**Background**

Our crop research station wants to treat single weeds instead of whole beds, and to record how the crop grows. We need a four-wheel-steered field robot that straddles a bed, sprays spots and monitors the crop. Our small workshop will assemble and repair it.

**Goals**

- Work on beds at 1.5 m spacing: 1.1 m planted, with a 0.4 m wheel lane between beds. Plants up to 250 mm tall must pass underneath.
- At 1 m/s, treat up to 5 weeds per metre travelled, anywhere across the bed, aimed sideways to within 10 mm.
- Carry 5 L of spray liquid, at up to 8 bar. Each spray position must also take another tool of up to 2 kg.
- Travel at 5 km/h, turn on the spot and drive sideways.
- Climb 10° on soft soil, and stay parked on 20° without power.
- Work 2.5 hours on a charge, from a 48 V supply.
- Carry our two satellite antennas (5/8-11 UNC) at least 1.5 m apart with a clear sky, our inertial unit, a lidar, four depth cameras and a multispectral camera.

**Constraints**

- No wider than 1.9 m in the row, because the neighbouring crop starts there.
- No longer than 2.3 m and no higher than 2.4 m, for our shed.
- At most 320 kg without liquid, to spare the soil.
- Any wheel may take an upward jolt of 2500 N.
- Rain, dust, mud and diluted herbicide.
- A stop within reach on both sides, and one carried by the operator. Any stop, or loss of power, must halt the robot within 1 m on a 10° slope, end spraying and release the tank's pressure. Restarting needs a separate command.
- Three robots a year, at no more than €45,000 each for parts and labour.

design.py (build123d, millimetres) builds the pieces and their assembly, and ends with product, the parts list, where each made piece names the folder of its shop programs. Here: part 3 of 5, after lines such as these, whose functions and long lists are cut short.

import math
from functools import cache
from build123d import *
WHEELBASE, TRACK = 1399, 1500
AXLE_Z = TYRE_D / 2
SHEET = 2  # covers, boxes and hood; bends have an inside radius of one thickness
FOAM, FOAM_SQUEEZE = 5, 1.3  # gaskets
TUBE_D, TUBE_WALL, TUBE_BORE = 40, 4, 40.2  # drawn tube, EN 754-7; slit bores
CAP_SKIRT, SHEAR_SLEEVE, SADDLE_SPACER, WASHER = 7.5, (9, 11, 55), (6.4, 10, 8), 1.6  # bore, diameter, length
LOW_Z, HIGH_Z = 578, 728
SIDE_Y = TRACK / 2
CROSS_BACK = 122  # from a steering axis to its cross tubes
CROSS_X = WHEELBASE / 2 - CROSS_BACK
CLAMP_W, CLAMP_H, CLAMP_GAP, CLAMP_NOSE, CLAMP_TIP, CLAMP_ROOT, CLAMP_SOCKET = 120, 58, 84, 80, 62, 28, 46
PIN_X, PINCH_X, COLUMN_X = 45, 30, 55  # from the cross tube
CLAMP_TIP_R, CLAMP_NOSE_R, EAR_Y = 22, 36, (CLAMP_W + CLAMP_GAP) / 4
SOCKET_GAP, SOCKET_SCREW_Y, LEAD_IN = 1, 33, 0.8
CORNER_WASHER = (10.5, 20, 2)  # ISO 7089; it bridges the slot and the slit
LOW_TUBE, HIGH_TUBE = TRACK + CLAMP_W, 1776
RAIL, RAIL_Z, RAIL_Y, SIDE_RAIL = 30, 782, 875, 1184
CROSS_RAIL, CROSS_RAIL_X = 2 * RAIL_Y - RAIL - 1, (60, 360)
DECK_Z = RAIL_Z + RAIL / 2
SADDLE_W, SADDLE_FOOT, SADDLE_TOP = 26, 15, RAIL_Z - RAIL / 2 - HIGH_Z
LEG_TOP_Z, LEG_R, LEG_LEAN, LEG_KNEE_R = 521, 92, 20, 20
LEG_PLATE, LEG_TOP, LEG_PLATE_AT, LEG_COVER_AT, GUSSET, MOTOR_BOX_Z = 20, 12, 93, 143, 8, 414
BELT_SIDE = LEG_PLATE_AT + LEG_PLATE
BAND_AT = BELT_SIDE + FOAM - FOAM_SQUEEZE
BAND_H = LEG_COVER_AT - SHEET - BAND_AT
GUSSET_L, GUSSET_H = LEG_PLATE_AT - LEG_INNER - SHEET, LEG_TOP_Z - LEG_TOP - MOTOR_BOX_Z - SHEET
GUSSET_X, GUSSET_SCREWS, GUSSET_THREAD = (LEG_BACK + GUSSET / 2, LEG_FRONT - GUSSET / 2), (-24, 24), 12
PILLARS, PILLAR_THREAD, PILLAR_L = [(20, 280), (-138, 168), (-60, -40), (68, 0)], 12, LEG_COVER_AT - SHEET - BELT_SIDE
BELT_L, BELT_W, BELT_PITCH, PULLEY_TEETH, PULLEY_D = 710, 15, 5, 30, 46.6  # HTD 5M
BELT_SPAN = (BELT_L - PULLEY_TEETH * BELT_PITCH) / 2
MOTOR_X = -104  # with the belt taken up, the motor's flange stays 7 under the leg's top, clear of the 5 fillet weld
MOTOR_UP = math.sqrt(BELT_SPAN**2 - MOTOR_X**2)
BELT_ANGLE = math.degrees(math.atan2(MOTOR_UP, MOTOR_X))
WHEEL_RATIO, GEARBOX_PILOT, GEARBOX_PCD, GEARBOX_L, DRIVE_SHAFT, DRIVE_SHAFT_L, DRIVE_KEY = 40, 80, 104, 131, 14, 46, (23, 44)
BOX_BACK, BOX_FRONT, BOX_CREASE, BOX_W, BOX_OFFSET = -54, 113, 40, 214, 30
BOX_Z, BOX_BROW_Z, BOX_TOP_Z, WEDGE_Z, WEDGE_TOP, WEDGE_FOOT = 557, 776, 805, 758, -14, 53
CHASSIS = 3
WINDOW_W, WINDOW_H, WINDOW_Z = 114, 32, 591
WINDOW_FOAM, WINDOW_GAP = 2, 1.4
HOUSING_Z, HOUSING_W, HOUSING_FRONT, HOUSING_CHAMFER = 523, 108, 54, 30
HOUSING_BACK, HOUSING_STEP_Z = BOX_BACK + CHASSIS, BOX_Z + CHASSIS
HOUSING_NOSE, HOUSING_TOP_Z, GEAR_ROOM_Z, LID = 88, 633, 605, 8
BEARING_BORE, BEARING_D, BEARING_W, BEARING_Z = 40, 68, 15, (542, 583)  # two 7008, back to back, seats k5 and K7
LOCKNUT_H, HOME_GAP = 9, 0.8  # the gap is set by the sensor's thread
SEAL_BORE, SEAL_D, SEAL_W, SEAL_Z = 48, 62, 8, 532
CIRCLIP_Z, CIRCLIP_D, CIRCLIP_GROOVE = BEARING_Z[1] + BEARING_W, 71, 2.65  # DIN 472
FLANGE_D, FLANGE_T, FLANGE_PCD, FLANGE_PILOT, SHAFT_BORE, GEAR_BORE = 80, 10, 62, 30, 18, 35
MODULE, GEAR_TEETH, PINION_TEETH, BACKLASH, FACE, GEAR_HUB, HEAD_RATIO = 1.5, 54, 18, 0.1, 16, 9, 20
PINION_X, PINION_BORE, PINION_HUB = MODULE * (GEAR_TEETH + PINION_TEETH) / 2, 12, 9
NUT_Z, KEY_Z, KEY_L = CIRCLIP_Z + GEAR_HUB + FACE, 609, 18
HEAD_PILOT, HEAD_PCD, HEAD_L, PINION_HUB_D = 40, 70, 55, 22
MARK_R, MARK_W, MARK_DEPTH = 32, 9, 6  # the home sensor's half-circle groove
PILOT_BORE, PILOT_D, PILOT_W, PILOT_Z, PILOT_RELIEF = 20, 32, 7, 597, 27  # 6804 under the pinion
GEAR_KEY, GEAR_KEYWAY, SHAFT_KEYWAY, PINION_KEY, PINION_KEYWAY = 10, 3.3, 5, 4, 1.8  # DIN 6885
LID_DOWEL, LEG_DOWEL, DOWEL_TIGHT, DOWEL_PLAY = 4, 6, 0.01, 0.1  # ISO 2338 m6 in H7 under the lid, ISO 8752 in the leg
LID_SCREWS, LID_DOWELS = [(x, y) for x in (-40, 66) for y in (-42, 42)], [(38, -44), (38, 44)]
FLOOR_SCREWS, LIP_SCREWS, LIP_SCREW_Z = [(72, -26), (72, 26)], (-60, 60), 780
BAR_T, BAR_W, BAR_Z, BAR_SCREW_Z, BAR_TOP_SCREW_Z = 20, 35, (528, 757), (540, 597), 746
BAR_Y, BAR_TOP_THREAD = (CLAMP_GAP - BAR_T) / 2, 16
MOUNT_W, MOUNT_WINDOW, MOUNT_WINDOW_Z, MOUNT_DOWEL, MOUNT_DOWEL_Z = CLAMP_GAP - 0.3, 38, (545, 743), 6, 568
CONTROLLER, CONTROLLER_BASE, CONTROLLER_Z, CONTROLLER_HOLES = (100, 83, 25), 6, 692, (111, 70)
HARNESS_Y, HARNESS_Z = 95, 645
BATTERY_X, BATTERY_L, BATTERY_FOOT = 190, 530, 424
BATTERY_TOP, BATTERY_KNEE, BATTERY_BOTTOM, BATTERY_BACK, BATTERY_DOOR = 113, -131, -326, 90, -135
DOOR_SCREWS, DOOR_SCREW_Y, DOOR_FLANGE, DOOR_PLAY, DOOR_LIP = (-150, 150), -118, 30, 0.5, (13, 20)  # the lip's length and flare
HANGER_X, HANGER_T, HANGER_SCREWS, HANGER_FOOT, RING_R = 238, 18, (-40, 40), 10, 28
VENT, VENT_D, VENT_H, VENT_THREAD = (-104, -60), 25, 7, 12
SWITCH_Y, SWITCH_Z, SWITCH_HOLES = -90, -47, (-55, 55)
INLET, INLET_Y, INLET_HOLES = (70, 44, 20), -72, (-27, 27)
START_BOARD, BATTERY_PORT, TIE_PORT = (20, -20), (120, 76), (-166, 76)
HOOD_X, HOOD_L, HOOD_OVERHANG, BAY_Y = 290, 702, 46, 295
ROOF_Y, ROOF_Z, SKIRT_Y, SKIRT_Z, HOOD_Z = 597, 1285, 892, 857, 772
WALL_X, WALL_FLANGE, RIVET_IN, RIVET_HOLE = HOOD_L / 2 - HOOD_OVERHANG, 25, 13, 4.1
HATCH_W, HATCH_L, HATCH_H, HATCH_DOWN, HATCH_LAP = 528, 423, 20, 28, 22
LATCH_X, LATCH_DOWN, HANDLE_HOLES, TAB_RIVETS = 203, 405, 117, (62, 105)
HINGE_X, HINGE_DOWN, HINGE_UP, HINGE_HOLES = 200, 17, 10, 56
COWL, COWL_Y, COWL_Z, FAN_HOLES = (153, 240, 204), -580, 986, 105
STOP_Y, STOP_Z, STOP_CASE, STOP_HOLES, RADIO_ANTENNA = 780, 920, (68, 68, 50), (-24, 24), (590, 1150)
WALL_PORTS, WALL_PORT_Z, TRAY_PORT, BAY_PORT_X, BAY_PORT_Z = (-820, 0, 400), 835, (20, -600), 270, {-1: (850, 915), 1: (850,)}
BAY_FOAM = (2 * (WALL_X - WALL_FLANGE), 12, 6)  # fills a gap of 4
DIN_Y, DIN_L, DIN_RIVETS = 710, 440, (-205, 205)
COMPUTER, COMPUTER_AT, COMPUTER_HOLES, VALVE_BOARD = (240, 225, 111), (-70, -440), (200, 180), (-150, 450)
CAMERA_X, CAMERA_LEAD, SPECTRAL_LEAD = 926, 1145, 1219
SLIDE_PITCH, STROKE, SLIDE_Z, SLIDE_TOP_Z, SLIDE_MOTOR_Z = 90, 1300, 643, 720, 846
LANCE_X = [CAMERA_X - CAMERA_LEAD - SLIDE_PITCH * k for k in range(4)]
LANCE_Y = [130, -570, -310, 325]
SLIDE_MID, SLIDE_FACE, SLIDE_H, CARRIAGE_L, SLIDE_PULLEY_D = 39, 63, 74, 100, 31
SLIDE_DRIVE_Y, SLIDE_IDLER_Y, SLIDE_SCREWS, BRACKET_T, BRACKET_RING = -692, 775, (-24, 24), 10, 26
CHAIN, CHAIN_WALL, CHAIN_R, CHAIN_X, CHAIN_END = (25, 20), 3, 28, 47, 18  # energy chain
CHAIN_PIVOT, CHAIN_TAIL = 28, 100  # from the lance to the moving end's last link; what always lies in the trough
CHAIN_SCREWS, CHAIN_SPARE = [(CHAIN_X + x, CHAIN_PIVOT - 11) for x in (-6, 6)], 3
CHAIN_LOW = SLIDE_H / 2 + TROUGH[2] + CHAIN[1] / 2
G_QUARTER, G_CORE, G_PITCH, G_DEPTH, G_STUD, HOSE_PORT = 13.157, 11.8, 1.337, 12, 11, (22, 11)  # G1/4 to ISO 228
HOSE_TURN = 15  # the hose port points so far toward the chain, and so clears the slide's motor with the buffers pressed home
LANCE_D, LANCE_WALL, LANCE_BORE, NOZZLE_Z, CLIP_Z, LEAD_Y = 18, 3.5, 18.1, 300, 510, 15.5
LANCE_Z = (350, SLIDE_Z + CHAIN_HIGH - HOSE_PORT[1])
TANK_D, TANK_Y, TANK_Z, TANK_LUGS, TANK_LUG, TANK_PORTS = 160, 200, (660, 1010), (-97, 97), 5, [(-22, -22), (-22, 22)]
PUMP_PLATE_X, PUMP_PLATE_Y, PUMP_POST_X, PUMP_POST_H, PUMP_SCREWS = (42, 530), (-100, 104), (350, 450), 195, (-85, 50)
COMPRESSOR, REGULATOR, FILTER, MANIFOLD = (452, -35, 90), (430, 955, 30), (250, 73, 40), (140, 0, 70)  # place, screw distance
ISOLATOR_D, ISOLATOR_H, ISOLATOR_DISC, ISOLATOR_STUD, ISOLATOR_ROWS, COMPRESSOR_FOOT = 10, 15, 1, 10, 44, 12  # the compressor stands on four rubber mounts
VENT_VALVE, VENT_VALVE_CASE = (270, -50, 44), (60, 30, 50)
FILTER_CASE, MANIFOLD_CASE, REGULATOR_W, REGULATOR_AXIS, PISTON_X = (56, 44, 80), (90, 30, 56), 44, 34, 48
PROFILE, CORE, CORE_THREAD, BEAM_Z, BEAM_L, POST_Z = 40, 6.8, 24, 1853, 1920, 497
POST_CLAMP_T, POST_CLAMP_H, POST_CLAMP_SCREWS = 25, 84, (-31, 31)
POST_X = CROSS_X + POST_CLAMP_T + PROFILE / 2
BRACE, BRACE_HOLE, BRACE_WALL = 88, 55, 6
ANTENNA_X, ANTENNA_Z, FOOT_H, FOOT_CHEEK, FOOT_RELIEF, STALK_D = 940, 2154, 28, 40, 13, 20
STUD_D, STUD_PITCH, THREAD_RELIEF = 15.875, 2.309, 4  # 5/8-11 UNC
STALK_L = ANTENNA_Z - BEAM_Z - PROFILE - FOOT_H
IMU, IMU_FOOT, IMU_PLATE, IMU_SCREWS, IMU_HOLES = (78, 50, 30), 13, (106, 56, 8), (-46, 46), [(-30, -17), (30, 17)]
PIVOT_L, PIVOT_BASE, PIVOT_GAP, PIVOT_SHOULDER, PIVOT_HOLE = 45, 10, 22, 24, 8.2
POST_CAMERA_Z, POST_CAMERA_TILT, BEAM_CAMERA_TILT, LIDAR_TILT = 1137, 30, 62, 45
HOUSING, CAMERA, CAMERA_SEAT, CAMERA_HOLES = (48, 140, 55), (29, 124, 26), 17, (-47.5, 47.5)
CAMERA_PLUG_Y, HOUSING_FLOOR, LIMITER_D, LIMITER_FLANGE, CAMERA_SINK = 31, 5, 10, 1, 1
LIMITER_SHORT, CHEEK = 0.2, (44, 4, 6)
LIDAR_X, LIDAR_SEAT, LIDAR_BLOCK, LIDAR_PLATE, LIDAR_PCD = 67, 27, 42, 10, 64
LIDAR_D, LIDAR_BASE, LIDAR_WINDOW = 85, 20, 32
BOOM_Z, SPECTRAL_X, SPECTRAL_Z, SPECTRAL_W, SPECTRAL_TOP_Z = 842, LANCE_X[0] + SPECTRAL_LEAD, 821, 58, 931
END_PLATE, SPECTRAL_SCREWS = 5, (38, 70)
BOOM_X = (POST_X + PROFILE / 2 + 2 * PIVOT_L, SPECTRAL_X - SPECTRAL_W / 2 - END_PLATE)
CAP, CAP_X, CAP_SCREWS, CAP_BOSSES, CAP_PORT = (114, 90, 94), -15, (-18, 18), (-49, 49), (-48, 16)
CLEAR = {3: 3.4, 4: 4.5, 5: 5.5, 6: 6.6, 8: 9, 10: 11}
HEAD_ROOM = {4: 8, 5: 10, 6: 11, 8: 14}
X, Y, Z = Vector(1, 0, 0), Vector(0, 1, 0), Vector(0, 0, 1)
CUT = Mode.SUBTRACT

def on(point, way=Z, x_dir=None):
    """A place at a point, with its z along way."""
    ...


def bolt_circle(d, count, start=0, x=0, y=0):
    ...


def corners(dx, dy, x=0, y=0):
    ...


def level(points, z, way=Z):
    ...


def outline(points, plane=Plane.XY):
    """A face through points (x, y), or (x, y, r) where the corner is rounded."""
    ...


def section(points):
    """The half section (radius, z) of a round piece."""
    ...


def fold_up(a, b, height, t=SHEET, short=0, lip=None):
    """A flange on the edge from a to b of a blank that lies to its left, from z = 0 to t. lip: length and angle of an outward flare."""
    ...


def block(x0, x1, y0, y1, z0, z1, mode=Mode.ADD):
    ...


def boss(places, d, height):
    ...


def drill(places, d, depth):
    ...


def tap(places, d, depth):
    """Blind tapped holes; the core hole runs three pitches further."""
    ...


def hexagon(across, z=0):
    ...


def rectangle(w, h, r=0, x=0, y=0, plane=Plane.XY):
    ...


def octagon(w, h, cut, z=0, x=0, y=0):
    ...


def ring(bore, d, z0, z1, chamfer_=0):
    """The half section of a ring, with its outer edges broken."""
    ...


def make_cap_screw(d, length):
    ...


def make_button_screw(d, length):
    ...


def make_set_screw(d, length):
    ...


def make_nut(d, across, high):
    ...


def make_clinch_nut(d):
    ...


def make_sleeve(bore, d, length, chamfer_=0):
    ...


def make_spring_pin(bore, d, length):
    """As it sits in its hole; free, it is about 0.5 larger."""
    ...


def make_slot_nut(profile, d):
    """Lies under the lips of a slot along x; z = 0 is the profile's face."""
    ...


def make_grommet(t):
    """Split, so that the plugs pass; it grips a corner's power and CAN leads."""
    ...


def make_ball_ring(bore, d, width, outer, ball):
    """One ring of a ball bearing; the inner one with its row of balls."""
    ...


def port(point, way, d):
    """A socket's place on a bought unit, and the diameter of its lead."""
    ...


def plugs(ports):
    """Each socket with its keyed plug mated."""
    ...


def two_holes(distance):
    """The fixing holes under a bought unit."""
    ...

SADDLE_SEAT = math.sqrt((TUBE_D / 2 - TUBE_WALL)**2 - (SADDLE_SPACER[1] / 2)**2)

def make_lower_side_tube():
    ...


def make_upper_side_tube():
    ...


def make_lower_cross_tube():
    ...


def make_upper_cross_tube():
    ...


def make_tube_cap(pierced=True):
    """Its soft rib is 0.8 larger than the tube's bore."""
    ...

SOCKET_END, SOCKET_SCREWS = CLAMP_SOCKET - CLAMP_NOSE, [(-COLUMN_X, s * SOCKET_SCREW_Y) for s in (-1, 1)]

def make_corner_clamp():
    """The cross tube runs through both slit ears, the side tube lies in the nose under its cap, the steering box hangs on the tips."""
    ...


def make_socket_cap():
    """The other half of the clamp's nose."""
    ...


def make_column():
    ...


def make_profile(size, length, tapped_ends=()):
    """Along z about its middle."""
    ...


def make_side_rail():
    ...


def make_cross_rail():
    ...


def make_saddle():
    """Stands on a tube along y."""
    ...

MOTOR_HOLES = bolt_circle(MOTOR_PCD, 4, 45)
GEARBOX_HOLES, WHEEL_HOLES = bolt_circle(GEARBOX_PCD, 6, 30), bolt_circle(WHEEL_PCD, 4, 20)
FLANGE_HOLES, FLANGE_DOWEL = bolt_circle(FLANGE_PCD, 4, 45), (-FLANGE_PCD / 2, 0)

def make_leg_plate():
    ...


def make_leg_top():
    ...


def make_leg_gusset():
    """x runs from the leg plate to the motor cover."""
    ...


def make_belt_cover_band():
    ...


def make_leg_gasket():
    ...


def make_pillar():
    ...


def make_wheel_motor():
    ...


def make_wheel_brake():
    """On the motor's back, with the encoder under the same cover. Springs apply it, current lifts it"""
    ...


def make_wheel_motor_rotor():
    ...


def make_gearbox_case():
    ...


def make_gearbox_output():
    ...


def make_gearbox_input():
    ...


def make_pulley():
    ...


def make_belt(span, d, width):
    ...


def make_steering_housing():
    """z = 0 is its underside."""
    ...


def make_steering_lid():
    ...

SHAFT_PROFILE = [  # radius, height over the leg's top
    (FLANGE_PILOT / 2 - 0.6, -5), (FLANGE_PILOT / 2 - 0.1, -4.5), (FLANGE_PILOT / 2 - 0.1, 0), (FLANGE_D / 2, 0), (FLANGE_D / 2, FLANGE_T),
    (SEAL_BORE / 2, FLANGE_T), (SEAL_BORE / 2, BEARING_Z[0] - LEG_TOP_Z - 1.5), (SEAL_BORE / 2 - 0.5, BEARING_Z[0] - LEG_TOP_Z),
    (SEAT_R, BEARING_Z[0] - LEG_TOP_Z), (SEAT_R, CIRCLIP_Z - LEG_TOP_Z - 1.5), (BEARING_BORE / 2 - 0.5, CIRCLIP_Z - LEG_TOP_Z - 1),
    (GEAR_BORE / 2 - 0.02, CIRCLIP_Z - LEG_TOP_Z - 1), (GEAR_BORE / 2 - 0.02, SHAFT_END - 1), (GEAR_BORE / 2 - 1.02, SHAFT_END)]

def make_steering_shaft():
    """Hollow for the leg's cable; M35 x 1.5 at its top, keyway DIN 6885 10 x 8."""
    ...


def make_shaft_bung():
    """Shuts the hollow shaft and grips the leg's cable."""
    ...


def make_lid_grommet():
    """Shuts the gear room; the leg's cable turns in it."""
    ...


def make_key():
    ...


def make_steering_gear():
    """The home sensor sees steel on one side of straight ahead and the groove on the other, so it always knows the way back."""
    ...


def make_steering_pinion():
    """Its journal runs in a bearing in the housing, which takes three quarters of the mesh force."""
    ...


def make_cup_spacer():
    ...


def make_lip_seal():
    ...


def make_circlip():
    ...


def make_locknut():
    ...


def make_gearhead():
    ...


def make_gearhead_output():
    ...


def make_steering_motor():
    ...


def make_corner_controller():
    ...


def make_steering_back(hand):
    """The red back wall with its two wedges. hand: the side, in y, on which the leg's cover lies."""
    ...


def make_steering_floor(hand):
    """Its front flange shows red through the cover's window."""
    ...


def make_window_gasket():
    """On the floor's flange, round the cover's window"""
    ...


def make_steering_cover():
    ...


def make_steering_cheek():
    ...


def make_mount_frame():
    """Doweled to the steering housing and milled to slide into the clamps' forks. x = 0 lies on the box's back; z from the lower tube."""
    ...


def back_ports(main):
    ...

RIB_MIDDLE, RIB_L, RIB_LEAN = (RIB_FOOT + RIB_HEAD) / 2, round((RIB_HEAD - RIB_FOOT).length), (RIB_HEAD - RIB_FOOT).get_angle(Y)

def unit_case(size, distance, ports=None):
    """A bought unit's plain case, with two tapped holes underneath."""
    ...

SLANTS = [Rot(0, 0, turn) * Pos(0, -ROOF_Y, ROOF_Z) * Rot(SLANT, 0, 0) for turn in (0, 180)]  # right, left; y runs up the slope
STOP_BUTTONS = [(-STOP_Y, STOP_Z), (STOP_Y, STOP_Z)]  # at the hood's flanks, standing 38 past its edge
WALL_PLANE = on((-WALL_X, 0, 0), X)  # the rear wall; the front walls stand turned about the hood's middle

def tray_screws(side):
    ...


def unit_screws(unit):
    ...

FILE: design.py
def make_spray_valve():
    """z = 0 lies on the lance's seal."""
    tip = NOZZLE_Z - LANCE_Z[0]
    with BuildPart() as valve:
        revolve(section([(1, tip), (3, tip), (5, tip + 7), (10, tip + 7), (13, tip + 12), (13, -4), (10, 0), (G_QUARTER / 2, 0),
                         (G_QUARTER / 2, G_STUD), (3, G_STUD), (3, tip + 12), (1, tip + 7)]), Axis.Z)
        block(-LEAD_Y - 3, -8, -7, 7, -30, -12)  # keyed socket
    return valve.part


def make_needle_valve():
    with BuildPart() as valve:
        revolve(section([(0, -G_STUD), (G_QUARTER / 2, -G_STUD), (G_QUARTER / 2, 0), (9, 0), (9, 20), (4, 20), (4, 24), (7, 24), (7, 32), (0, 32)]), Axis.Z)
        boss([on((0, 0, HOSE_PORT[1]), Y)], 12, HOSE_PORT[0])  # push-in port for 6 mm hose
        drill([on((0, 0, -G_STUD), -Z)], 5, G_STUD + HOSE_PORT[1] + 2)
        drill([on((0, *HOSE_PORT), Y)], 6, HOSE_PORT[0])
    return valve.part


def make_tank():
    """z = 0 at the cross rail's slot, on which its lugs lie at -x. Over 5 L of liquid stands 1 L of air."""
    r, low, high = TANK_D / 2, TANK_Z[0] - RAIL_Z, TANK_Z[1] - RAIL_Z
    shell = lambda t: section([(0, low + t), (r - t, low + t, 50 - t), (r - t, high - t, 50 - t), (0, high - t)])
    with BuildPart() as tank:
        revolve(shell(0), Axis.Z)
        block(-r - TANK_LUG, -r, TANK_LUGS[0] - 10, TANK_LUGS[1] + 10, -13, 13)
        block(-r, 12 - r, -40, 40, -13, 13)
        boss([Pos(0, 0, high - 2)], 30, 26)  # filler cap with relief valve
        boss(level(TANK_PORTS, high - 6), 14, 26)  # air inlet, riser outlet
        boss([Pos(38, 0, high - 6)], 12, 26)
        boss([on((28, 0, high + 36), X)], 40, 20)  # gauge
        boss([on((0, 0, low + 2), -Z)], 18, 32)  # drain cock
        block(0, 34, -3, 3, low - 22, low - 12)
        revolve(shell(2.5), Axis.Z, mode=CUT)
        drill(level(TANK_PORTS, high + 20), 8, 30)
        drill([on((-r, y, 0), X) for y in TANK_LUGS], CLEAR[6], TANK_LUG)
    return tank.part


PUMP_PLATE_HOLES = [(x, y) for x in CROSS_RAIL_X for y in PUMP_SCREWS]
PUMP_UNIT_HOLES = [p for unit in (FILTER, MANIFOLD, VENT_VALVE) for p in unit_screws(unit)]
COMPRESSOR_THREADS, ISOLATOR_HOLES = level(corners(COMPRESSOR[2], ISOLATOR_ROWS), 0, -Z), corners(COMPRESSOR[2], ISOLATOR_ROWS, *COMPRESSOR[:2])
PUMP_POST_Y = PUMP_PLATE_Y[1] + CHASSIS
COMPRESSOR_PORTS, VENT_VALVE_PORTS = {"lead": port((-70, 0, 40), -X, 6)}, {"lead": port((VENT_VALVE_CASE[0] / 2, 0, 38), X, 3.5)}


def make_pump_plate():
    (x0, x1), (y0, y1) = PUMP_PLATE_X, PUMP_PLATE_Y
    with BuildPart() as plate:
        extrude(outline([(x0, y0, 8), (x1, y0, 8), (x1, y1, 8), (x0, y1, 8)]), amount=CHASSIS)
        fold_up((PUMP_POST_X[1], y1), (PUMP_POST_X[0], y1), PUMP_POST_H, CHASSIS)
        extrude(rectangle(40, 76, 4, sum(PUMP_POST_X) / 2, 85, Plane.XZ.offset(-PUMP_POST_Y)), amount=-CHASSIS, mode=CUT)
        drill(level(PUMP_PLATE_HOLES, CHASSIS), CLEAR[6], CHASSIS)
        drill(level(PUMP_UNIT_HOLES, CHASSIS), CLEAR[5], CHASSIS)
        drill(level(ISOLATOR_HOLES, CHASSIS), CLEAR[4], CHASSIS)
        drill([on((REGULATOR[0], PUMP_POST_Y, REGULATOR[1] - DECK_Z + s * REGULATOR[2] / 2), -Y) for s in (-1, 1)], CLEAR[5], CHASSIS)
    return plate.part


def make_compressor():
    with BuildPart() as compressor:
        extrude(rectangle(110, 60, 6), amount=COMPRESSOR_FOOT)
        boss([on((-70, 0, 40), X)], 60, 95)  # motor
        boss([on((25, 0, 42), X)], 68, 45)  # crankcase
        boss([Pos(PISTON_X, 0, 60)], 38, 48)
        boss([Pos(PISTON_X, 0, z) for z in range(82, 104, 7)], 50, 2.5)
        drill(COMPRESSOR_THREADS, 4, COMPRESSOR_FOOT)
        plugs(COMPRESSOR_PORTS)
    return compressor.part


def make_isolator_stud():
    """One end of a rubber mount: the disc that the rubber is bonded to, and its stud."""
    with BuildPart() as stud:
        revolve(section([(0, -ISOLATOR_DISC), (ISOLATOR_D / 2, -ISOLATOR_DISC), (ISOLATOR_D / 2, 0), (2, 0), (2, ISOLATOR_STUD - 0.4),
                         (1.6, ISOLATOR_STUD), (0, ISOLATOR_STUD)]), Axis.Z)
    return stud.part


def make_filter():
    with BuildPart() as line_filter:
        unit_case(FILTER_CASE, FILTER[2])
        boss([on((0, -FILTER_CASE[1] / 2, 62), -Y)], 14, 8)  # shut-off cock
        block(-3, 3, -FILTER_CASE[1] / 2 - 14, -FILTER_CASE[1] / 2 - 8, 55, 92)
    return line_filter.part


def make_regulator():
    with BuildPart() as regulator:
        extrude(rectangle(REGULATOR_W, REGULATOR_W, 4), amount=REGULATOR_AXIS + REGULATOR_W / 2)
        boss([on((0, REGULATOR_W / 2, REGULATOR_AXIS), Y)], 26, 40)
        boss([on((0, REGULATOR_W / 2 + 40, REGULATOR_AXIS), Y)], 42, 26)  # knob
        drill(two_holes(REGULATOR[2]), 5, 10)
    return regulator.part


# ======================================================================== Gantry and sensors
def make_post():
    return make_profile(PROFILE, BEAM_Z - POST_Z)


def make_beam():
    return make_profile(PROFILE, BEAM_L, [1])


def make_boom():
    return make_profile(PROFILE, BOOM_X[1] - BOOM_X[0], [-1, 1])


def make_post_clamp():
    """Half of a clamp on a tube along y."""
    with BuildPart() as clamp:
        block(1, POST_CLAMP_T, -PROFILE / 2, PROFILE / 2, -POST_CLAMP_H / 2, POST_CLAMP_H / 2)
        drill([on((0, PROFILE / 2, 0), Y)], TUBE_D, PROFILE)
        drill([on((POST_CLAMP_T, 0, z), X) for z in POST_CLAMP_SCREWS], CLEAR[8], POST_CLAMP_T)
    return clamp.part


def make_brace():
    """A die-cast corner bracket; its legs run along +x and -z."""
    with BuildPart() as brace:
        extrude(outline([(0, 0), (0, -BRACE), (BRACE_WALL, -BRACE), (BRACE, -BRACE_WALL), (BRACE, 0)], Plane.XZ), amount=PROFILE / 2 - 1, both=True)
        block(BRACE_WALL, BRACE, 4 - PROFILE / 2, PROFILE / 2 - 4, -BRACE, -BRACE_WALL, CUT)
        drill([Pos(BRACE_HOLE, 0, 0), on((0, 0, -BRACE_HOLE), -X)], CLEAR[8], BRACE_WALL)
    return brace.part


def make_antenna_foot():
    """About the beam's axis, which runs along x."""
    a = PROFILE / 2
    with BuildPart() as foot:
        extrude(outline([(-22, a), (a, a), (a, -16), (a + FOOT_CHEEK, -16, 8), (a + FOOT_CHEEK, a, 6.5), (76, a), (76, a + FOOT_H, 4),
                         (-22, a + FOOT_H, 4)], Plane.YZ), amount=22, both=True)
        drill([on((22, a - 3, a - 3), X)], FOOT_RELIEF, 44)  # relief for the beam's edge
        drill([Pos(0, 0, a + FOOT_H)], 12, FOOT_H)
        drill([on((0, a + FOOT_CHEEK, 0), Y)], CLEAR[8], FOOT_CHEEK)
    return foot.part


STALK_PROFILE = [(4.8, -20), (6, -18.8), (6, -THREAD_RELIEF), (4.7, -THREAD_RELIEF), (4.7, 0), (STALK_D / 2, 0), (STALK_D / 2, STALK_L),
                 (6.4, STALK_L), (6.4, STALK_L + THREAD_RELIEF), (STUD_D / 2, STALK_L + THREAD_RELIEF), (STUD_D / 2, STALK_L + 14.5), (6.4, STALK_L + 16)]


def make_antenna_stalk():
    """M12 below, 5/8-11 UNC above."""
    with BuildPart() as stalk:
        revolve(section([(0, -20), *STALK_PROFILE, (0, STALK_L + 16)]), Axis.Z)
    return stalk.part


ANTENNA_PORTS = {"lead": port((-20, 0, 0), -Z, 4)}
IMU_PORTS = {"lead": port((0, IMU[1] / 2, IMU[2] / 2), Y, 5), **{s: port((s * IMU[0] / 2, s * 12, IMU[2] / 2), s * X, 4) for s in (-1, 1)}}


def make_antenna():
    with BuildPart() as antenna:
        revolve(section([(STUD_D / 2, 0), (45, 0, 2), (45, 22, 4), (0, 22), (0, 18), (STUD_D / 2, 18)]), Axis.Z)
        plugs(ANTENNA_PORTS)
    return antenna.part


def make_imu_plate():
    length, width, t = IMU_PLATE
    with BuildPart() as plate:
        extrude(rectangle(length, width, 5), amount=t)
        drill(level([(x, 0) for x in IMU_SCREWS], t), CLEAR[5], t)
        drill(level(IMU_HOLES, t), 4, t)
    return plate.part


def make_imu():
    with BuildPart() as imu:
        extrude(rectangle(*IMU[:2], 3), amount=IMU[2])
        chamfer(imu.edges().group_by(Axis.Z)[-1], 1.5)
        drill(level(IMU_HOLES, IMU[2]), HEAD_ROOM[4], IMU[2] - IMU_FOOT)
        drill(level(IMU_HOLES, IMU[2]), CLEAR[4], IMU[2])
        plugs(IMU_PORTS)
    return imu.part


def pivot_outline():
    a = PROFILE / 2
    return outline([(-a, 0), (a, 0), (a, PIVOT_L + a, a), (-a, PIVOT_L + a, a)], Plane.XZ)


def make_pivot_fork():
    """Its bolt pinches the tongue between the cheeks."""
    a = PROFILE / 2
    with BuildPart() as fork:
        extrude(pivot_outline(), amount=a, both=True)
        block(-a, a, -PIVOT_GAP / 2, PIVOT_GAP / 2, PIVOT_BASE, 2 * PIVOT_L, CUT)
        drill([Pos(0, 0, PIVOT_BASE)], CLEAR[8], PIVOT_BASE)
        drill([on((0, -a, PIVOT_L), -Y)], PIVOT_HOLE, a)
        drill([on((0, a, PIVOT_L), Y)], 8, a)
    return fork.part


def make_pivot_tongue():
    a = PROFILE / 2
    with BuildPart() as tongue:
        extrude(pivot_outline(), amount=PIVOT_GAP / 2 - 0.05, both=True)
        block(-a, a, -a, a, 0, PIVOT_SHOULDER)
        drill([Pos(0, 0, PIVOT_L + a)], HEAD_ROOM[8], PIVOT_L + a - PIVOT_BASE)
        drill([Pos(0, 0, PIVOT_BASE)], CLEAR[8], PIVOT_BASE)
        drill([on((0, a, PIVOT_L), Y)], PIVOT_HOLE, PROFILE)
    return tongue.part


def make_camera_housing():
    """Open toward +z, with a visor on -x. Two cheeks on its back grip the boom or the tongue's foot, so that it can't turn."""
    (high, wide, deep), (length, t, reach), a = HOUSING, CHEEK, PROFILE / 2
    with BuildPart() as housing:
        extrude(rectangle(high, wide, 14), amount=deep)
        extrude(outline([(-high / 2, 0), (high / 2, 0), (high / 2, deep, 20), (-high / 2, deep)], Plane.XZ), amount=wide / 2, both=True, mode=Mode.INTERSECT)
        extrude(rectangle(CAMERA[0] + 1.5, CAMERA[1] + 1.5, 8, plane=Plane.XY.offset(CAMERA_SEAT)), amount=deep, mode=CUT)
        extrude(hexagon(13.5, HOUSING_FLOOR), amount=CAMERA_SEAT, mode=CUT)
        drill([Pos(0, 0, CAMERA_SEAT)], LIMITER_D + 0.2, CAMERA_SEAT)
        drill(level([(0, y) for y in CAMERA_HOLES], CAMERA_SEAT), CLEAR[4], CAMERA_SEAT)
        drill(CAMERA_THREADS, HEAD_ROOM[4], CAMERA_SINK)
        drill([Pos(0, CAMERA_PLUG_Y, CAMERA_SEAT)], 14, CAMERA_SEAT)
        cheek = [(a, 0), (a, LEAD_IN - reach), (a + LEAD_IN, -reach), (a + t, -reach), (a + t, 0)]
        extrude([outline([(s * y, z) for y, z in cheek], Plane.YZ) for s in (-1, 1)], amount=length / 2, both=True)
    return housing.part


def make_limiter():
    """Shorter than the floor is thick: it squeezes the plastic by that much, then takes the rest of the preload."""
    with BuildPart() as limiter:
        boss([Pos(0, 0, LIMITER_SHORT)], LIMITER_D, HOUSING_FLOOR - LIMITER_SHORT)
        boss([Pos(0, 0, HOUSING_FLOOR)], 13, LIMITER_FLANGE)
        drill([LIMITER_TOP], 8.4, HOUSING_FLOOR + LIMITER_FLANGE)
    return limiter.part


LIMITER_TOP = Pos(0, 0, HOUSING_FLOOR + LIMITER_FLANGE)
CAMERA_THREADS = level([(0, y) for y in CAMERA_HOLES], 0, -Z)
CAMERA_PORTS, LIDAR_PORTS = {"lead": port((0, CAMERA_PLUG_Y, 0), -Z, 4)}, {"lead": port((0, LIDAR_D / 2, LIDAR_BASE / 2), Y, 6)}


def make_depth_camera():
    with BuildPart() as camera:
        extrude(rectangle(*CAMERA[:2], 10), amount=CAMERA[2])
        drill(level([(0, y) for y in (-47, -12, 14, 47)], CAMERA[2]), 11, 1)
        drill(CAMERA_THREADS, 4, 5)
        plugs(CAMERA_PORTS)
    return camera.part


def make_lidar_bracket():
    """z runs away from the pivot."""
    a, back = PROFILE / 2, LIDAR_BLOCK + LIDAR_PLATE
    with BuildPart() as bracket:
        block(-a, a - 2, -a, a, 0, back)
        with BuildSketch(Plane.XY.offset(LIDAR_BLOCK)):
            Polygon((-a, -a), (LIDAR_X - 14, -45), (LIDAR_X - 14, 45), (-a, a), align=None)
            with Locations((LIDAR_X, 0)):
                Circle(48)
        extrude(amount=LIDAR_PLATE)
        with BuildSketch(Plane.XY.offset(LIDAR_SEAT)) as seat:
            add(rectangle(LIDAR_X + a, PROFILE, x=(LIDAR_X - a) / 2))
            with Locations((LIDAR_X, 0)):
                Circle(41)
            fillet(seat.vertices().filter_by_position(Axis.X, 0, LIDAR_X), 10)
        extrude(amount=LIDAR_BLOCK - LIDAR_SEAT)
        tap([on((0, 0, 0), -Z)], 8, 18)
        drill(level(bolt_circle(LIDAR_PCD, 4, 45, LIDAR_X), back), CLEAR[4], back - LIDAR_SEAT)
    return bracket.part


LIDAR_THREADS = level(bolt_circle(LIDAR_PCD, 4, 45), 0, -Z)


def make_lidar_base():
    with BuildPart() as base:
        revolve(ring(0, LIDAR_D, 0, LIDAR_BASE, 1), Axis.Z)
        drill(LIDAR_THREADS, 4, 8)
        plugs(LIDAR_PORTS)
    return base.part


def make_lidar_window():
    return make_sleeve(0, LIDAR_D - 5, LIDAR_WINDOW)


def make_lidar_cap():
    with BuildPart() as cap:
        revolve(ring(0, LIDAR_D, 0, 21, 2), Axis.Z)
        with PolarLocations(34, 18):
            with Locations((0, 0, 21)):
                Box(22, 4, 20, mode=CUT)
    return cap.part


def make_end_plate():
    with BuildPart() as plate:
        extrude(outline([(x * PROFILE / 2, y, 3) for x, y in ((-1, -PROFILE / 2), (1, -PROFILE / 2), (1, 84), (-1, 84))]), amount=END_PLATE)
        drill([Pos(0, 0, END_PLATE)], CLEAR[8], END_PLATE)
        drill(level([(0, y) for y in SPECTRAL_SCREWS], END_PLATE), CLEAR[4], END_PLATE)
    return plate.part


SPECTRAL_H = SPECTRAL_TOP_Z - SPECTRAL_Z
SPECTRAL_PORTS = {"lead": port((0, 0, SPECTRAL_H), Z, 5)}
SPECTRAL_THREADS = [*(on((-SPECTRAL_W / 2, 0, BOOM_Z - SPECTRAL_Z + z), -X) for z in SPECTRAL_SCREWS), *level([(0, y) for y in CAP_SCREWS], SPECTRAL_H)]


def make_spectral_camera():
    """z = 0 is the front of its lens."""
    with BuildPart() as camera:
        extrude(rectangle(SPECTRAL_W, SPECTRAL_W, 3, plane=Plane.XY.offset(43)), amount=SPECTRAL_H - 43)
        revolve(ring(0, 35, 0, 43, 1), Axis.Z)
        drill(SPECTRAL_THREADS, 4, 8)
        plugs(SPECTRAL_PORTS)
    return camera.part


def make_camera_cap():
    """Covers the camera's plugs."""
    length, width, high = CAP
    with BuildPart() as cap:
        extrude(octagon(length, width, 24, x=CAP_X), amount=high)
        extrude(octagon(length - 5, width - 5, 22.5, 4, CAP_X), amount=high, mode=CUT)
        boss(level([(CAP_X + x, 0) for x in CAP_BOSSES], 0), 12, high)
        drill(level([(CAP_X + x, 0) for x in CAP_BOSSES], high), 2.3, 14)
        drill(level([(0, y) for y in CAP_SCREWS], 4), CLEAR[4], 4)
        drill(level([(0, 0), CAP_PORT], 4), 16, 4)
    return cap.part


def make_camera_cap_lid():
    """z = 0 lies on the cap."""
    length, width, _ = CAP
    with BuildPart() as lid:
        extrude(octagon(length + 10, width + 10, 27, -6), amount=10)
        loft([octagon(length + 10, width + 10, 27, 4), octagon(length - 4, width - 4, 23, 18)])
        extrude(octagon(length + 1, width + 1, 24, -6), amount=6, mode=CUT)
        extrude(octagon(length - 32, width - 12, 18), amount=15, mode=CUT)
        drill(level([(x, 0) for x in CAP_BOSSES], 18), 6.5, 14)
        drill(level([(x, 0) for x in CAP_BOSSES], 18), 3.2, 18)
    return lid.part


# ======================================================================== Places
CORNER_NAMES = ("front right", "front left", "rear left", "rear right")
CORNERS = [Pos(end * WHEELBASE / 2, side * SIDE_Y) * Rot(0, 0, 90 - 90 * end) for end, side in ((1, -1), (1, 1), (-1, 1), (-1, -1))]
HANDS = (-1, 1, -1, 1)  # the side of each corner's own y that is outboard
BOXES = [Pos(BATTERY_X, side * SIDE_Y, LOW_Z) * Rot(0, 0, 90 + 90 * side) for side in (-1, 1)]
HOOD = Pos(HOOD_X, 0, 0)
TRAY_FLOOR = HOOD * Pos(0, 0, DECK_Z + SHEET)
REAR_WALL = HOOD * WALL_PLANE
SLOPES = [HOOD * slant for slant in SLANTS]
HATCHES = [slope * Pos(0, 0, HATCH_H) * Rot(180, 0, 0) for slope in SLOPES]
HINGES = [slope * Pos(s * HINGE_X, -HINGE_DOWN, HINGE_UP) for slope in SLOPES for s in (-1, 1)]
LATCHES = [slope * Pos(s * LATCH_X, -LATCH_DOWN, HATCH_H) for slope in SLOPES for s in (-1, 1)]
SLIDES = [Pos(x, 0, SLIDE_Z) for x in LANCE_X]
CARRIAGES = [slide * Pos(0, y) for slide, y in zip(SLIDES, LANCE_Y)]
LANCE_ENDS = [Pos(0, 0, z - SLIDE_Z) * Rot(0, 0, turn - 90) for z, turn in zip(LANCE_Z, (0, HOSE_TURN))]  # the valve's socket faces left, the hose port forward
CHAIN_BENDS = [slide * Pos(0, CHAIN_PIVOT + CHAIN_SPARE + (STROKE / 2 + y) / 2, CHAIN_LOW + CHAIN_R) for slide, y in zip(SLIDES, LANCE_Y)]
BRACKETS = [on((x + SLIDE_FACE + BRACKET_T / 2, side * SIDE_Y, LOW_Z), -side * X, -side * Y) for x in LANCE_X for side in (-1, 1)]
HANGERS = [box * on((s * HANGER_X, 0, HIGH_Z - LOW_Z), -X, -Y) for box in BOXES for s in (-1, 1)]
SADDLES = [*(Pos(end * CROSS_X, side * RAIL_Y, HIGH_Z) for side in (-1, 1) for end in (-1, 1)),
           *(Pos(x, side * SIDE_Y, HIGH_Z) * Rot(0, 0, 90) for x in CROSS_RAIL_X for side in (-1, 1))]
ENDS = [Rot(0, 0, 0), Rot(0, 0, 180)]  # front, rear
POST_TUBES = [end * Pos(CROSS_X, 0, z) for end in ENDS for z in (LOW_Z, HIGH_Z)]
BEAM_MID, POST_FACE = BEAM_Z + PROFILE / 2, POST_X + PROFILE / 2
BRACES = [end * Pos(POST_FACE, 0, BEAM_Z) for end in ENDS]
BRACE_FACES = [at for brace in BRACES for at in (brace * on((0, 0, -BRACE_HOLE), X, Z), brace * on((BRACE_HOLE, 0, 0), -Z))]
ANTENNA_FEET = [end * Pos(ANTENNA_X, 0, BEAM_MID) * Rot(0, 0, 180) for end in ENDS]
# Pivot joints: boom, front and rear post camera, lidar, beam camera. A fork's +x is the way that its tongue tilts.
FORKS = [on((POST_FACE, 0, BOOM_Z), X, -Z), *(end * on((POST_FACE, 0, POST_CAMERA_Z), X, -Z) for end in ENDS),
         on((ANTENNA_X, 0, BEAM_Z), -Z, -X), on((BEAM_L / 2, 0, BEAM_MID), X, -Z)]
ARMS = [fork * Pos(0, 0, PIVOT_L) * Rot(0, tilt, 0) * Pos(0, 0, PIVOT_L)
        for fork, tilt in zip(FORKS, (0, POST_CAMERA_TILT, POST_CAMERA_TILT, LIDAR_TILT, BEAM_CAMERA_TILT))]
CAMERAS = [on((CAMERA_X, 0, BOOM_Z - PROFILE / 2), -Z, -X), ARMS[1], ARMS[2], ARMS[4]]
LIDAR_BRACKET = ARMS[3] * Rot(0, 0, 180)
LIDAR = LIDAR_BRACKET * on((LIDAR_X, 0, LIDAR_SEAT), -Z)
SPECTRAL = Pos(SPECTRAL_X, 0, SPECTRAL_Z)
TANK = Pos(CROSS_RAIL_X[1] + RAIL / 2 + TANK_LUG + TANK_D / 2, TANK_Y, RAIL_Z)
FLIP = Rot(180, 0, 0)
COPIES = {}  # the place and the shape of every copy, by the piece's name


def copies(name, piece, places):
    COPIES.setdefault(name, []).extend((place, piece) for place in places)
    return [place * piece for place in places]


def each(frames, places):
    return [frame * place for frame in frames for place in places]


def cornered(places, hands=(-1, 1)):
    """The same places at each corner; a function of the hand where they differ."""
    return [corner * place for corner, hand in zip(CORNERS, HANDS) if hand in hands for place in (places(hand) if callable(places) else places)]


def on_leg(points, depth):
    """Places on the leg's side, facing outboard."""
    return cornered(lambda hand: [on((x, hand * depth, AXLE_Z + z), hand * Y) for x, z in points])

def leg_slab(depth, thickness):
    return cornered(lambda hand: [on((0, max(hand * depth, hand * (depth + thickness)), AXLE_Z), -Y)])


def on_back(points, x=BOX_BACK, way=-X):
    """Places on a steering box's back wall."""
    return cornered(lambda hand: [on((x, y, z), way) for y, z in (points(hand) if callable(points) else points)])


def on_box_back(box, points, depth=0, way=Y):
    return [BOXES[box] * on((x, BATTERY_BACK - depth, z), way, Z) for x, z in points]


AXLES, MOTORS = on_leg([(0, 0)], LEG_PLATE_AT), on_leg([(MOTOR_X, MOTOR_UP)], LEG_PLATE_AT)
PULLEYS = on_leg([(0, 0), (MOTOR_X, MOTOR_UP)], BELT_SIDE + 2)
CLAMPS = cornered([on((-CROSS_BACK, 0, LOW_Z), -Z), Pos(-CROSS_BACK, 0, HIGH_Z)])
CORNER_HOLES = each(CLAMPS, [on((PIN_X, s * CLAMP_W / 2, 0), s * Y) for s in (-1, 1)])
LID_TOP = HOUSING_TOP_Z + LID
PINIONS = cornered([Pos(PINION_X, 0, NUT_Z - FACE) * Rot(0, 0, 180 / PINION_TEETH)])
PILOT_BEARINGS = cornered([Pos(PINION_X, 0, PILOT_Z)])
BOX_TOPS = [BOXES[0] * Pos(0, 0, BATTERY_TOP - SHEET), BOXES[1] * on((0, 0, BATTERY_TOP), -Z, -X)]  # the second is turned over, so both vents lie aft
DOOR_RIBS = [Pos(s * RIB_MIDDLE.X, BATTERY_DOOR + SHEET, RIB_MIDDLE.Y) * Rot(0, s * RIB_LEAN - 90, 0) * Pos(0, 0, -CHASSIS / 2) for s in (-1, 1)]
VENTS = [box * Pos(s * VENT[0], VENT[1], BATTERY_TOP) for box, s in zip(BOXES, (1, -1))]
CHARGING_INLET = BOXES[1] * on((BATTERY_L / 2, INLET_Y, SWITCH_Z), X, Z)
FAN_COWL, RADIO_AT = HOOD * Pos(-WALL_X, COWL_Y, COWL_Z) * ENDS[1], REAR_WALL * on((*RADIO_ANTENNA, 0), -Z)
STOPS = each([REAR_WALL], level(STOP_BUTTONS, 0, -Z))
BAY_GASKETS = [HOOD * at for s in (-1, 1) for at in (on((0, s * (BAY_Y + SHEET / 2), ROOF_Z - SHEET), -Z), on((0, s * (SKIRT_Y - SHEET), DECK_Z + BAY_FOAM[1] / 2), -s * Y))]
DOOR_HOLES = each(BOXES, [at for z, way in ((BATTERY_TOP, Z), (BATTERY_BOTTOM, -Z)) for at in level([(x, DOOR_SCREW_Y) for x in DOOR_SCREWS], z, way)])
BOARDS = [BOXES[0] * on((START_BOARD[0], BATTERY_BACK, START_BOARD[1]), -Y), HOOD * Pos(*VALVE_BOARD, DECK_Z)]
DIN_RAILS = [TRAY_FLOOR * Pos(0, side * DIN_Y) for side in (-1, 1)]
MAIN_SWITCH = BOXES[0] * on((-BATTERY_L / 2, SWITCH_Y, SWITCH_Z), -X, Z)
DECK_HOLES = [Pos(HOOD_X + x, y, DECK_Z) * Rot(0, 0, 90) for side in (-1, 1) for x, y in tray_screws(side)]
PUMP_HOLES = [Pos(x, y, DECK_Z) * Rot(0, 0, 90) for x, y in PUMP_PLATE_HOLES]
PLATE_Z = DECK_Z + CHASSIS
ISOLATORS, COMPRESSOR_Z = level(ISOLATOR_HOLES, PLATE_Z), PLATE_Z + ISOLATOR_H
TANK_HOLES = [TANK * on((-TANK_D / 2 - TANK_LUG, y, 0), X) for y in TANK_LUGS]
REGULATOR_AT = on((REGULATOR[0], PUMP_POST_Y, REGULATOR[1]), -Y, -Z)
BOX_PORTS = each(BOXES, [on((s * BATTERY_L / 2, -HARNESS_Y, HARNESS_Z - LOW_Z), s * X) for s in (-1, 1)])
BOX_ENTRIES = [BOXES[k] * on((x, BATTERY_BACK, z), Y) for k in (0, 1) for x, z in back_ports(k == 0)]
HOOD_PORTS = [*(REAR_WALL * Pos(y, WALL_PORT_Z, SHEET) for y in WALL_PORTS), TRAY_FLOOR * Pos(*TRAY_PORT),
              *(HOOD * on((BAY_PORT_X, s * BAY_Y, z), -s * Y) for s in (-1, 1) for z in BAY_PORT_Z[s])]
cap, button = make_cap_screw, make_button_screw

if __name__ == "__main__":
    assembly = Compound(children=[
        *copies("Lower side tube", make_lower_side_tube(), [on((0, s * SIDE_Y, LOW_Z), X, Z) for s in (-1, 1)]),  # Lower side tube
        *copies("Upper side tube", make_upper_side_tube(), [on((0, s * SIDE_Y, HIGH_Z), X, Z) for s in (-1, 1)]),  # Upper side tube
        *copies("Lower cross tube", make_lower_cross_tube(), each(ENDS, [on((CROSS_X, 0, LOW_Z), Y, Z)])),  # Lower cross tube
        *copies("Upper cross tube", make_upper_cross_tube(), each(ENDS, [on((CROSS_X, 0, HIGH_Z), Y, Z)])),  # Upper cross tube
        *copies("Tube cap", make_tube_cap(), each(ENDS, [on((CROSS_X, s * HIGH_TUBE / 2, HIGH_Z), s * Y) for s in (-1, 1)])),  # Tube cap
        *copies("Tube plug", make_tube_cap(False), each(ENDS, [on((CROSS_X, s * LOW_TUBE / 2, LOW_Z), s * Y) for s in (-1, 1)])),  # Tube plug
        *copies("Corner clamp", make_corner_clamp(), CLAMPS),  # Corner clamp
        *copies("Socket cap", make_socket_cap(), CLAMPS),  # Socket cap
        *copies("Socket screw", cap(8, 55), each(CLAMPS, level(SOCKET_SCREWS, CLAMP_H / 2))),  # Socket screw
        *copies("Pinch screw", cap(6, 50), each(CLAMPS, level([(PINCH_X, s * EAR_Y) for s in (-1, 1)], CLAMP_H / 2))),  # Pinch screw
        *copies("Column", make_column(), cornered([Pos(-CROSS_BACK - COLUMN_X, 0, LOW_Z + CLAMP_H / 2)])),  # Column
        *copies("Shear sleeve", make_spring_pin(*SHEAR_SLEEVE), each(CLAMPS, [Pos(-COLUMN_X, 0, -SHEAR_SLEEVE[2] / 2)])),  # Shear sleeve
        *copies("Column washer", make_sleeve(8.4, 16, WASHER), each(CLAMPS, [Pos(-COLUMN_X, 0, CLAMP_H / 2)])),  # Column washer
        *copies("Column screw", cap(8, 80), each(CLAMPS, [Pos(-COLUMN_X, 0, CLAMP_H / 2 + WASHER)])),  # Column screw
        *copies("Corner washer", make_sleeve(*CORNER_WASHER), CORNER_HOLES),  # Corner washer
        *copies("Corner bolt", cap(10, 40), each(CORNER_HOLES, [Pos(0, 0, CORNER_WASHER[2])])),  # Corner bolt
        *copies("Saddle", make_saddle(), SADDLES),  # Saddle
        *copies("Saddle spacer", make_sleeve(*SADDLE_SPACER), each(SADDLES, [on((0, 0, SADDLE_SEAT), -Z)])),  # Saddle spacer
        *copies("Saddle screw", cap(6, 40), each(SADDLES, [on((0, 0, SADDLE_SEAT - SADDLE_SPACER[2]), -Z)])),  # Saddle screw
        *copies("Saddle nut", make_slot_nut(RAIL, 6), each(SADDLES, [on((0, 0, SADDLE_TOP), -Z)])),  # Saddle nut
        *copies("Side rail", make_side_rail(), [on((0, s * RAIL_Y, RAIL_Z), X) for s in (-1, 1)]),  # Side rail
        *copies("Cross rail", make_cross_rail(), [on((x, 0, RAIL_Z), Y) for x in CROSS_RAIL_X]),  # Cross rail

        *copies("Steering housing", make_steering_housing(), cornered([Pos(0, 0, HOUSING_Z)])),  # Steering housing
        *copies("Lip seal", make_lip_seal(), cornered([Pos(0, 0, SEAL_Z)])),  # Lip seal
        *copies("Bearing outer ring", make_ball_ring(BEARING_BORE, BEARING_D, BEARING_W, True, 8), cornered([Pos(0, 0, z) for z in BEARING_Z])),  # Bearing outer ring
        *copies("Bearing inner ring", make_ball_ring(BEARING_BORE, BEARING_D, BEARING_W, False, 8), cornered([Pos(0, 0, z) for z in BEARING_Z])),  # Bearing inner ring
        *copies("Cup spacer", make_cup_spacer(), cornered([Pos(0, 0, BEARING_Z[0] + BEARING_W)])),  # Cup spacer
        *copies("Circlip", make_circlip(), cornered([Pos(0, 0, CIRCLIP_Z)])),  # Circlip
        *copies("Steering shaft", make_steering_shaft(), cornered([Pos(0, 0, LEG_TOP_Z)])),  # Steering shaft
        *copies("Shaft bung", make_shaft_bung(), cornered([Pos(0, 0, LEG_TOP_Z + SHAFT_PROFILE[0][1])])),  # Shaft bung
        *copies("Gear key", make_key(), cornered([on((GEAR_BORE / 2 - SHAFT_KEYWAY, 0, KEY_Z), X)])),  # Gear key
        *copies("Steering gear", make_steering_gear(), cornered([Pos(0, 0, CIRCLIP_Z)])),  # Steering gear
        *copies("Pinion bearing outer ring", make_ball_ring(PILOT_BORE, PILOT_D, PILOT_W, True, 3.5), PILOT_BEARINGS),  # Pinion bearing outer ring
        *copies("Pinion bearing inner ring", make_ball_ring(PILOT_BORE, PILOT_D, PILOT_W, False, 3.5), PILOT_BEARINGS),  # Pinion bearing inner ring
        *copies("Locknut", make_locknut(), cornered([Pos(0, 0, NUT_Z)])),  # Locknut
        *copies("Steering lid", make_steering_lid(), cornered([Pos(0, 0, HOUSING_TOP_Z)])),  # Steering lid
        *copies("Lid grommet", make_lid_grommet(), cornered([on((0, 0, LID_TOP), -Z)])),  # Lid grommet
        *copies("Lid dowel", make_sleeve(0, LID_DOWEL + DOWEL_TIGHT, 16, 0.4), cornered(level(LID_DOWELS, HOUSING_TOP_Z - 9))),  # Lid dowel
        *copies("Lid screw", cap(6, 20), cornered(level(LID_SCREWS, LID_TOP))),  # Lid screw
        *copies("Home sensor", make_sleeve(0, 8, 30), cornered([Pos(0, MARK_R, NUT_Z + HOME_GAP)])),  # Home sensor
        *copies("Sensor nut", make_nut(8, 13, 4), cornered([Pos(0, MARK_R, LID_TOP)])),  # Sensor nut
        *copies("Steering gearhead", make_gearhead(), cornered([Pos(PINION_X, 0, LID_TOP)])),  # Steering gearhead
        *copies("Gearhead output", make_gearhead_output(), each(PINIONS, [Pos(0, 0, LID_TOP - NUT_Z + FACE)])),  # Gearhead output
        *copies("Steering motor", make_steering_motor(), cornered(lambda hand: [Pos(PINION_X, 0, LID_TOP + HEAD_L) * Rot(0, 0, 90 * hand)])),  # Steering motor
        *copies("Gearhead screw", cap(5, 14), cornered(level(bolt_circle(HEAD_PCD, 4, 45, PINION_X), LID_TOP + LID))),  # Gearhead screw
        *copies("Steering pinion", make_steering_pinion(), PINIONS),  # Steering pinion
        *copies("Pinion set screw", make_set_screw(4, 5), each(PINIONS, [on((-PINION_BORE / 2 - 5, 0, FACE + PINION_HUB / 2), -X)])),  # Pinion set screw
        *copies("Steering back A", make_steering_back(-1), cornered([Pos(0, 0, BOX_Z)], [-1])),  # Steering back A
        *copies("Steering back B", make_steering_back(1), cornered([Pos(0, 0, BOX_Z)], [1])),  # Steering back B
        *copies("Steering floor A", make_steering_floor(-1), cornered([Pos(0, 0, BOX_Z)], [-1])),  # Steering floor A
        *copies("Steering floor B", make_steering_floor(1), cornered([Pos(0, 0, BOX_Z)], [1])),  # Steering floor B
        *copies("Floor screw", button(5, 12), cornered(level(FLOOR_SCREWS, BOX_Z, -Z))),  # Floor screw
        *copies("Window gasket", make_window_gasket(), cornered(lambda hand: [on((BOX_FRONT - SHEET - WINDOW_GAP, hand * BOX_OFFSET, WINDOW_Z), X)])),  # Window gasket
        *copies("Mount frame", make_mount_frame(), cornered([Pos(BOX_BACK, 0, LOW_Z)])),  # Mount frame
        *copies("Mount dowel", make_sleeve(0, MOUNT_DOWEL + DOWEL_TIGHT, 24, 0.6), on_back([(s * BAR_Y, MOUNT_DOWEL_Z) for s in (-1, 1)], HOUSING_BACK + 10)),  # Mount dowel
        *copies("Bar screw", cap(8, 55), on_back([(s * BAR_Y, z) for s in (-1, 1) for z in BAR_SCREW_Z], BOX_BACK - BAR_W)),  # Bar screw
        *copies("Bar top screw", button(6, 16), on_back([(s * BAR_Y, BAR_TOP_SCREW_Z) for s in (-1, 1)], HOUSING_BACK, X)),  # Bar top screw
        *copies("Corner controller", make_corner_controller(), on_back([(0, CONTROLLER_Z)], HOUSING_BACK, X)),  # Corner controller
        *copies("Controller nut", make_clinch_nut(4), on_back(corners(*CONTROLLER_HOLES, y=CONTROLLER_Z))),  # Controller nut
        *copies("Controller screw", button(4, 12), on_back(corners(*CONTROLLER_HOLES, y=CONTROLLER_Z), HOUSING_BACK + CONTROLLER_BASE, X)),  # Controller screw
        *copies("Steering grommet", make_grommet(CHASSIS), cornered(lambda hand: [on((BOX_BACK, hand * HARNESS_Y, HARNESS_Z), -X, -hand * Y)])),  # Steering grommet
        *copies("Steering cover", make_steering_cover(), cornered(lambda hand: [Pos(0, hand * BOX_OFFSET, BOX_Z)])),  # Steering cover
        *copies("Steering cheek", make_steering_cheek(), cornered(lambda hand: [on((0, hand * BOX_OFFSET + y, BOX_Z), -Y) for y in (SHEET - BOX_W / 2, BOX_W / 2)])),  # Steering cheek
        *copies("Lip nut", make_clinch_nut(4), on_back(lambda hand: [(hand * BOX_OFFSET + y, LIP_SCREW_Z) for y in LIP_SCREWS], HOUSING_BACK, X)),  # Lip nut
        *copies("Lip screw", button(4, 8), on_back(lambda hand: [(hand * BOX_OFFSET + y, LIP_SCREW_Z) for y in LIP_SCREWS], BOX_BACK - SHEET)),  # Lip screw

        *copies("Leg top", make_leg_top(), cornered(lambda hand: [on((0, 0, LEG_TOP_Z - LEG_TOP / 2), -hand * Z)])),  # Leg top
        *copies("Leg plate", make_leg_plate(), leg_slab(LEG_PLATE_AT, LEG_PLATE)),  # Leg plate
        *copies("Leg gusset", make_leg_gusset(), cornered(lambda hand: [on((x, hand * LEG_PLATE_AT, MOTOR_BOX_Z + SHEET + GUSSET_H / 2), X, -hand * Y) for x in GUSSET_X])),  # Leg gusset
        *copies("Leg dowel", make_spring_pin(3.6, LEG_DOWEL, 16), cornered(level([FLANGE_DOWEL], LEG_TOP_Z - 7))),  # Leg dowel
        *copies("Flange screw", cap(8, 22), cornered(level(FLANGE_HOLES, LEG_TOP_Z - LEG_TOP, -Z))),  # Flange screw
        *copies("Wheel motor", make_wheel_motor(), MOTORS),  # Wheel motor
        *copies("Wheel motor rotor", make_wheel_motor_rotor(), MOTORS),  # Wheel motor rotor
        *copies("Wheel brake", make_wheel_brake(), MOTORS),  # Wheel brake
        *copies("Motor washer", make_sleeve(6.4, 12, WASHER), each(MOTORS, level(MOTOR_HOLES, LEG_PLATE))),  # Motor washer
        *copies("Motor screw", cap(6, 30), each(MOTORS, level(MOTOR_HOLES, LEG_PLATE + WASHER))),  # Motor screw
        *copies("Gearbox case", make_gearbox_case(), AXLES),  # Gearbox case
        *copies("Gearbox input", make_gearbox_input(), AXLES),  # Gearbox input
        *copies("Gearbox output", make_gearbox_output(), AXLES),  # Gearbox output
        *copies("Gearbox screw", cap(8, 35), each(AXLES, level(GEARBOX_HOLES, LEG_PLATE))),  # Gearbox screw
        *copies("Pulley", make_pulley(), PULLEYS),  # Pulley
        *copies("Pulley set screw", make_set_screw(4, 8), each(PULLEYS, [on((-DRIVE_SHAFT / 2 - 8, 0, 3.5), -X)])),  # Pulley set screw
        *copies("Wheel belt", make_belt(BELT_SPAN, PULLEY_D, BELT_W), each(leg_slab(BELT_SIDE + 18, 0), [Rot(0, 0, BELT_ANGLE)])),  # Wheel belt
        *copies("Leg gasket", make_leg_gasket(), leg_slab(BELT_SIDE, FOAM)),  # Leg gasket
        *copies("Cover pillar", make_pillar(), on_leg(PILLARS, BELT_SIDE)),  # Cover pillar
        *copies("Belt cover band", make_belt_cover_band(), leg_slab(BAND_AT, BAND_H)),  # Belt cover band
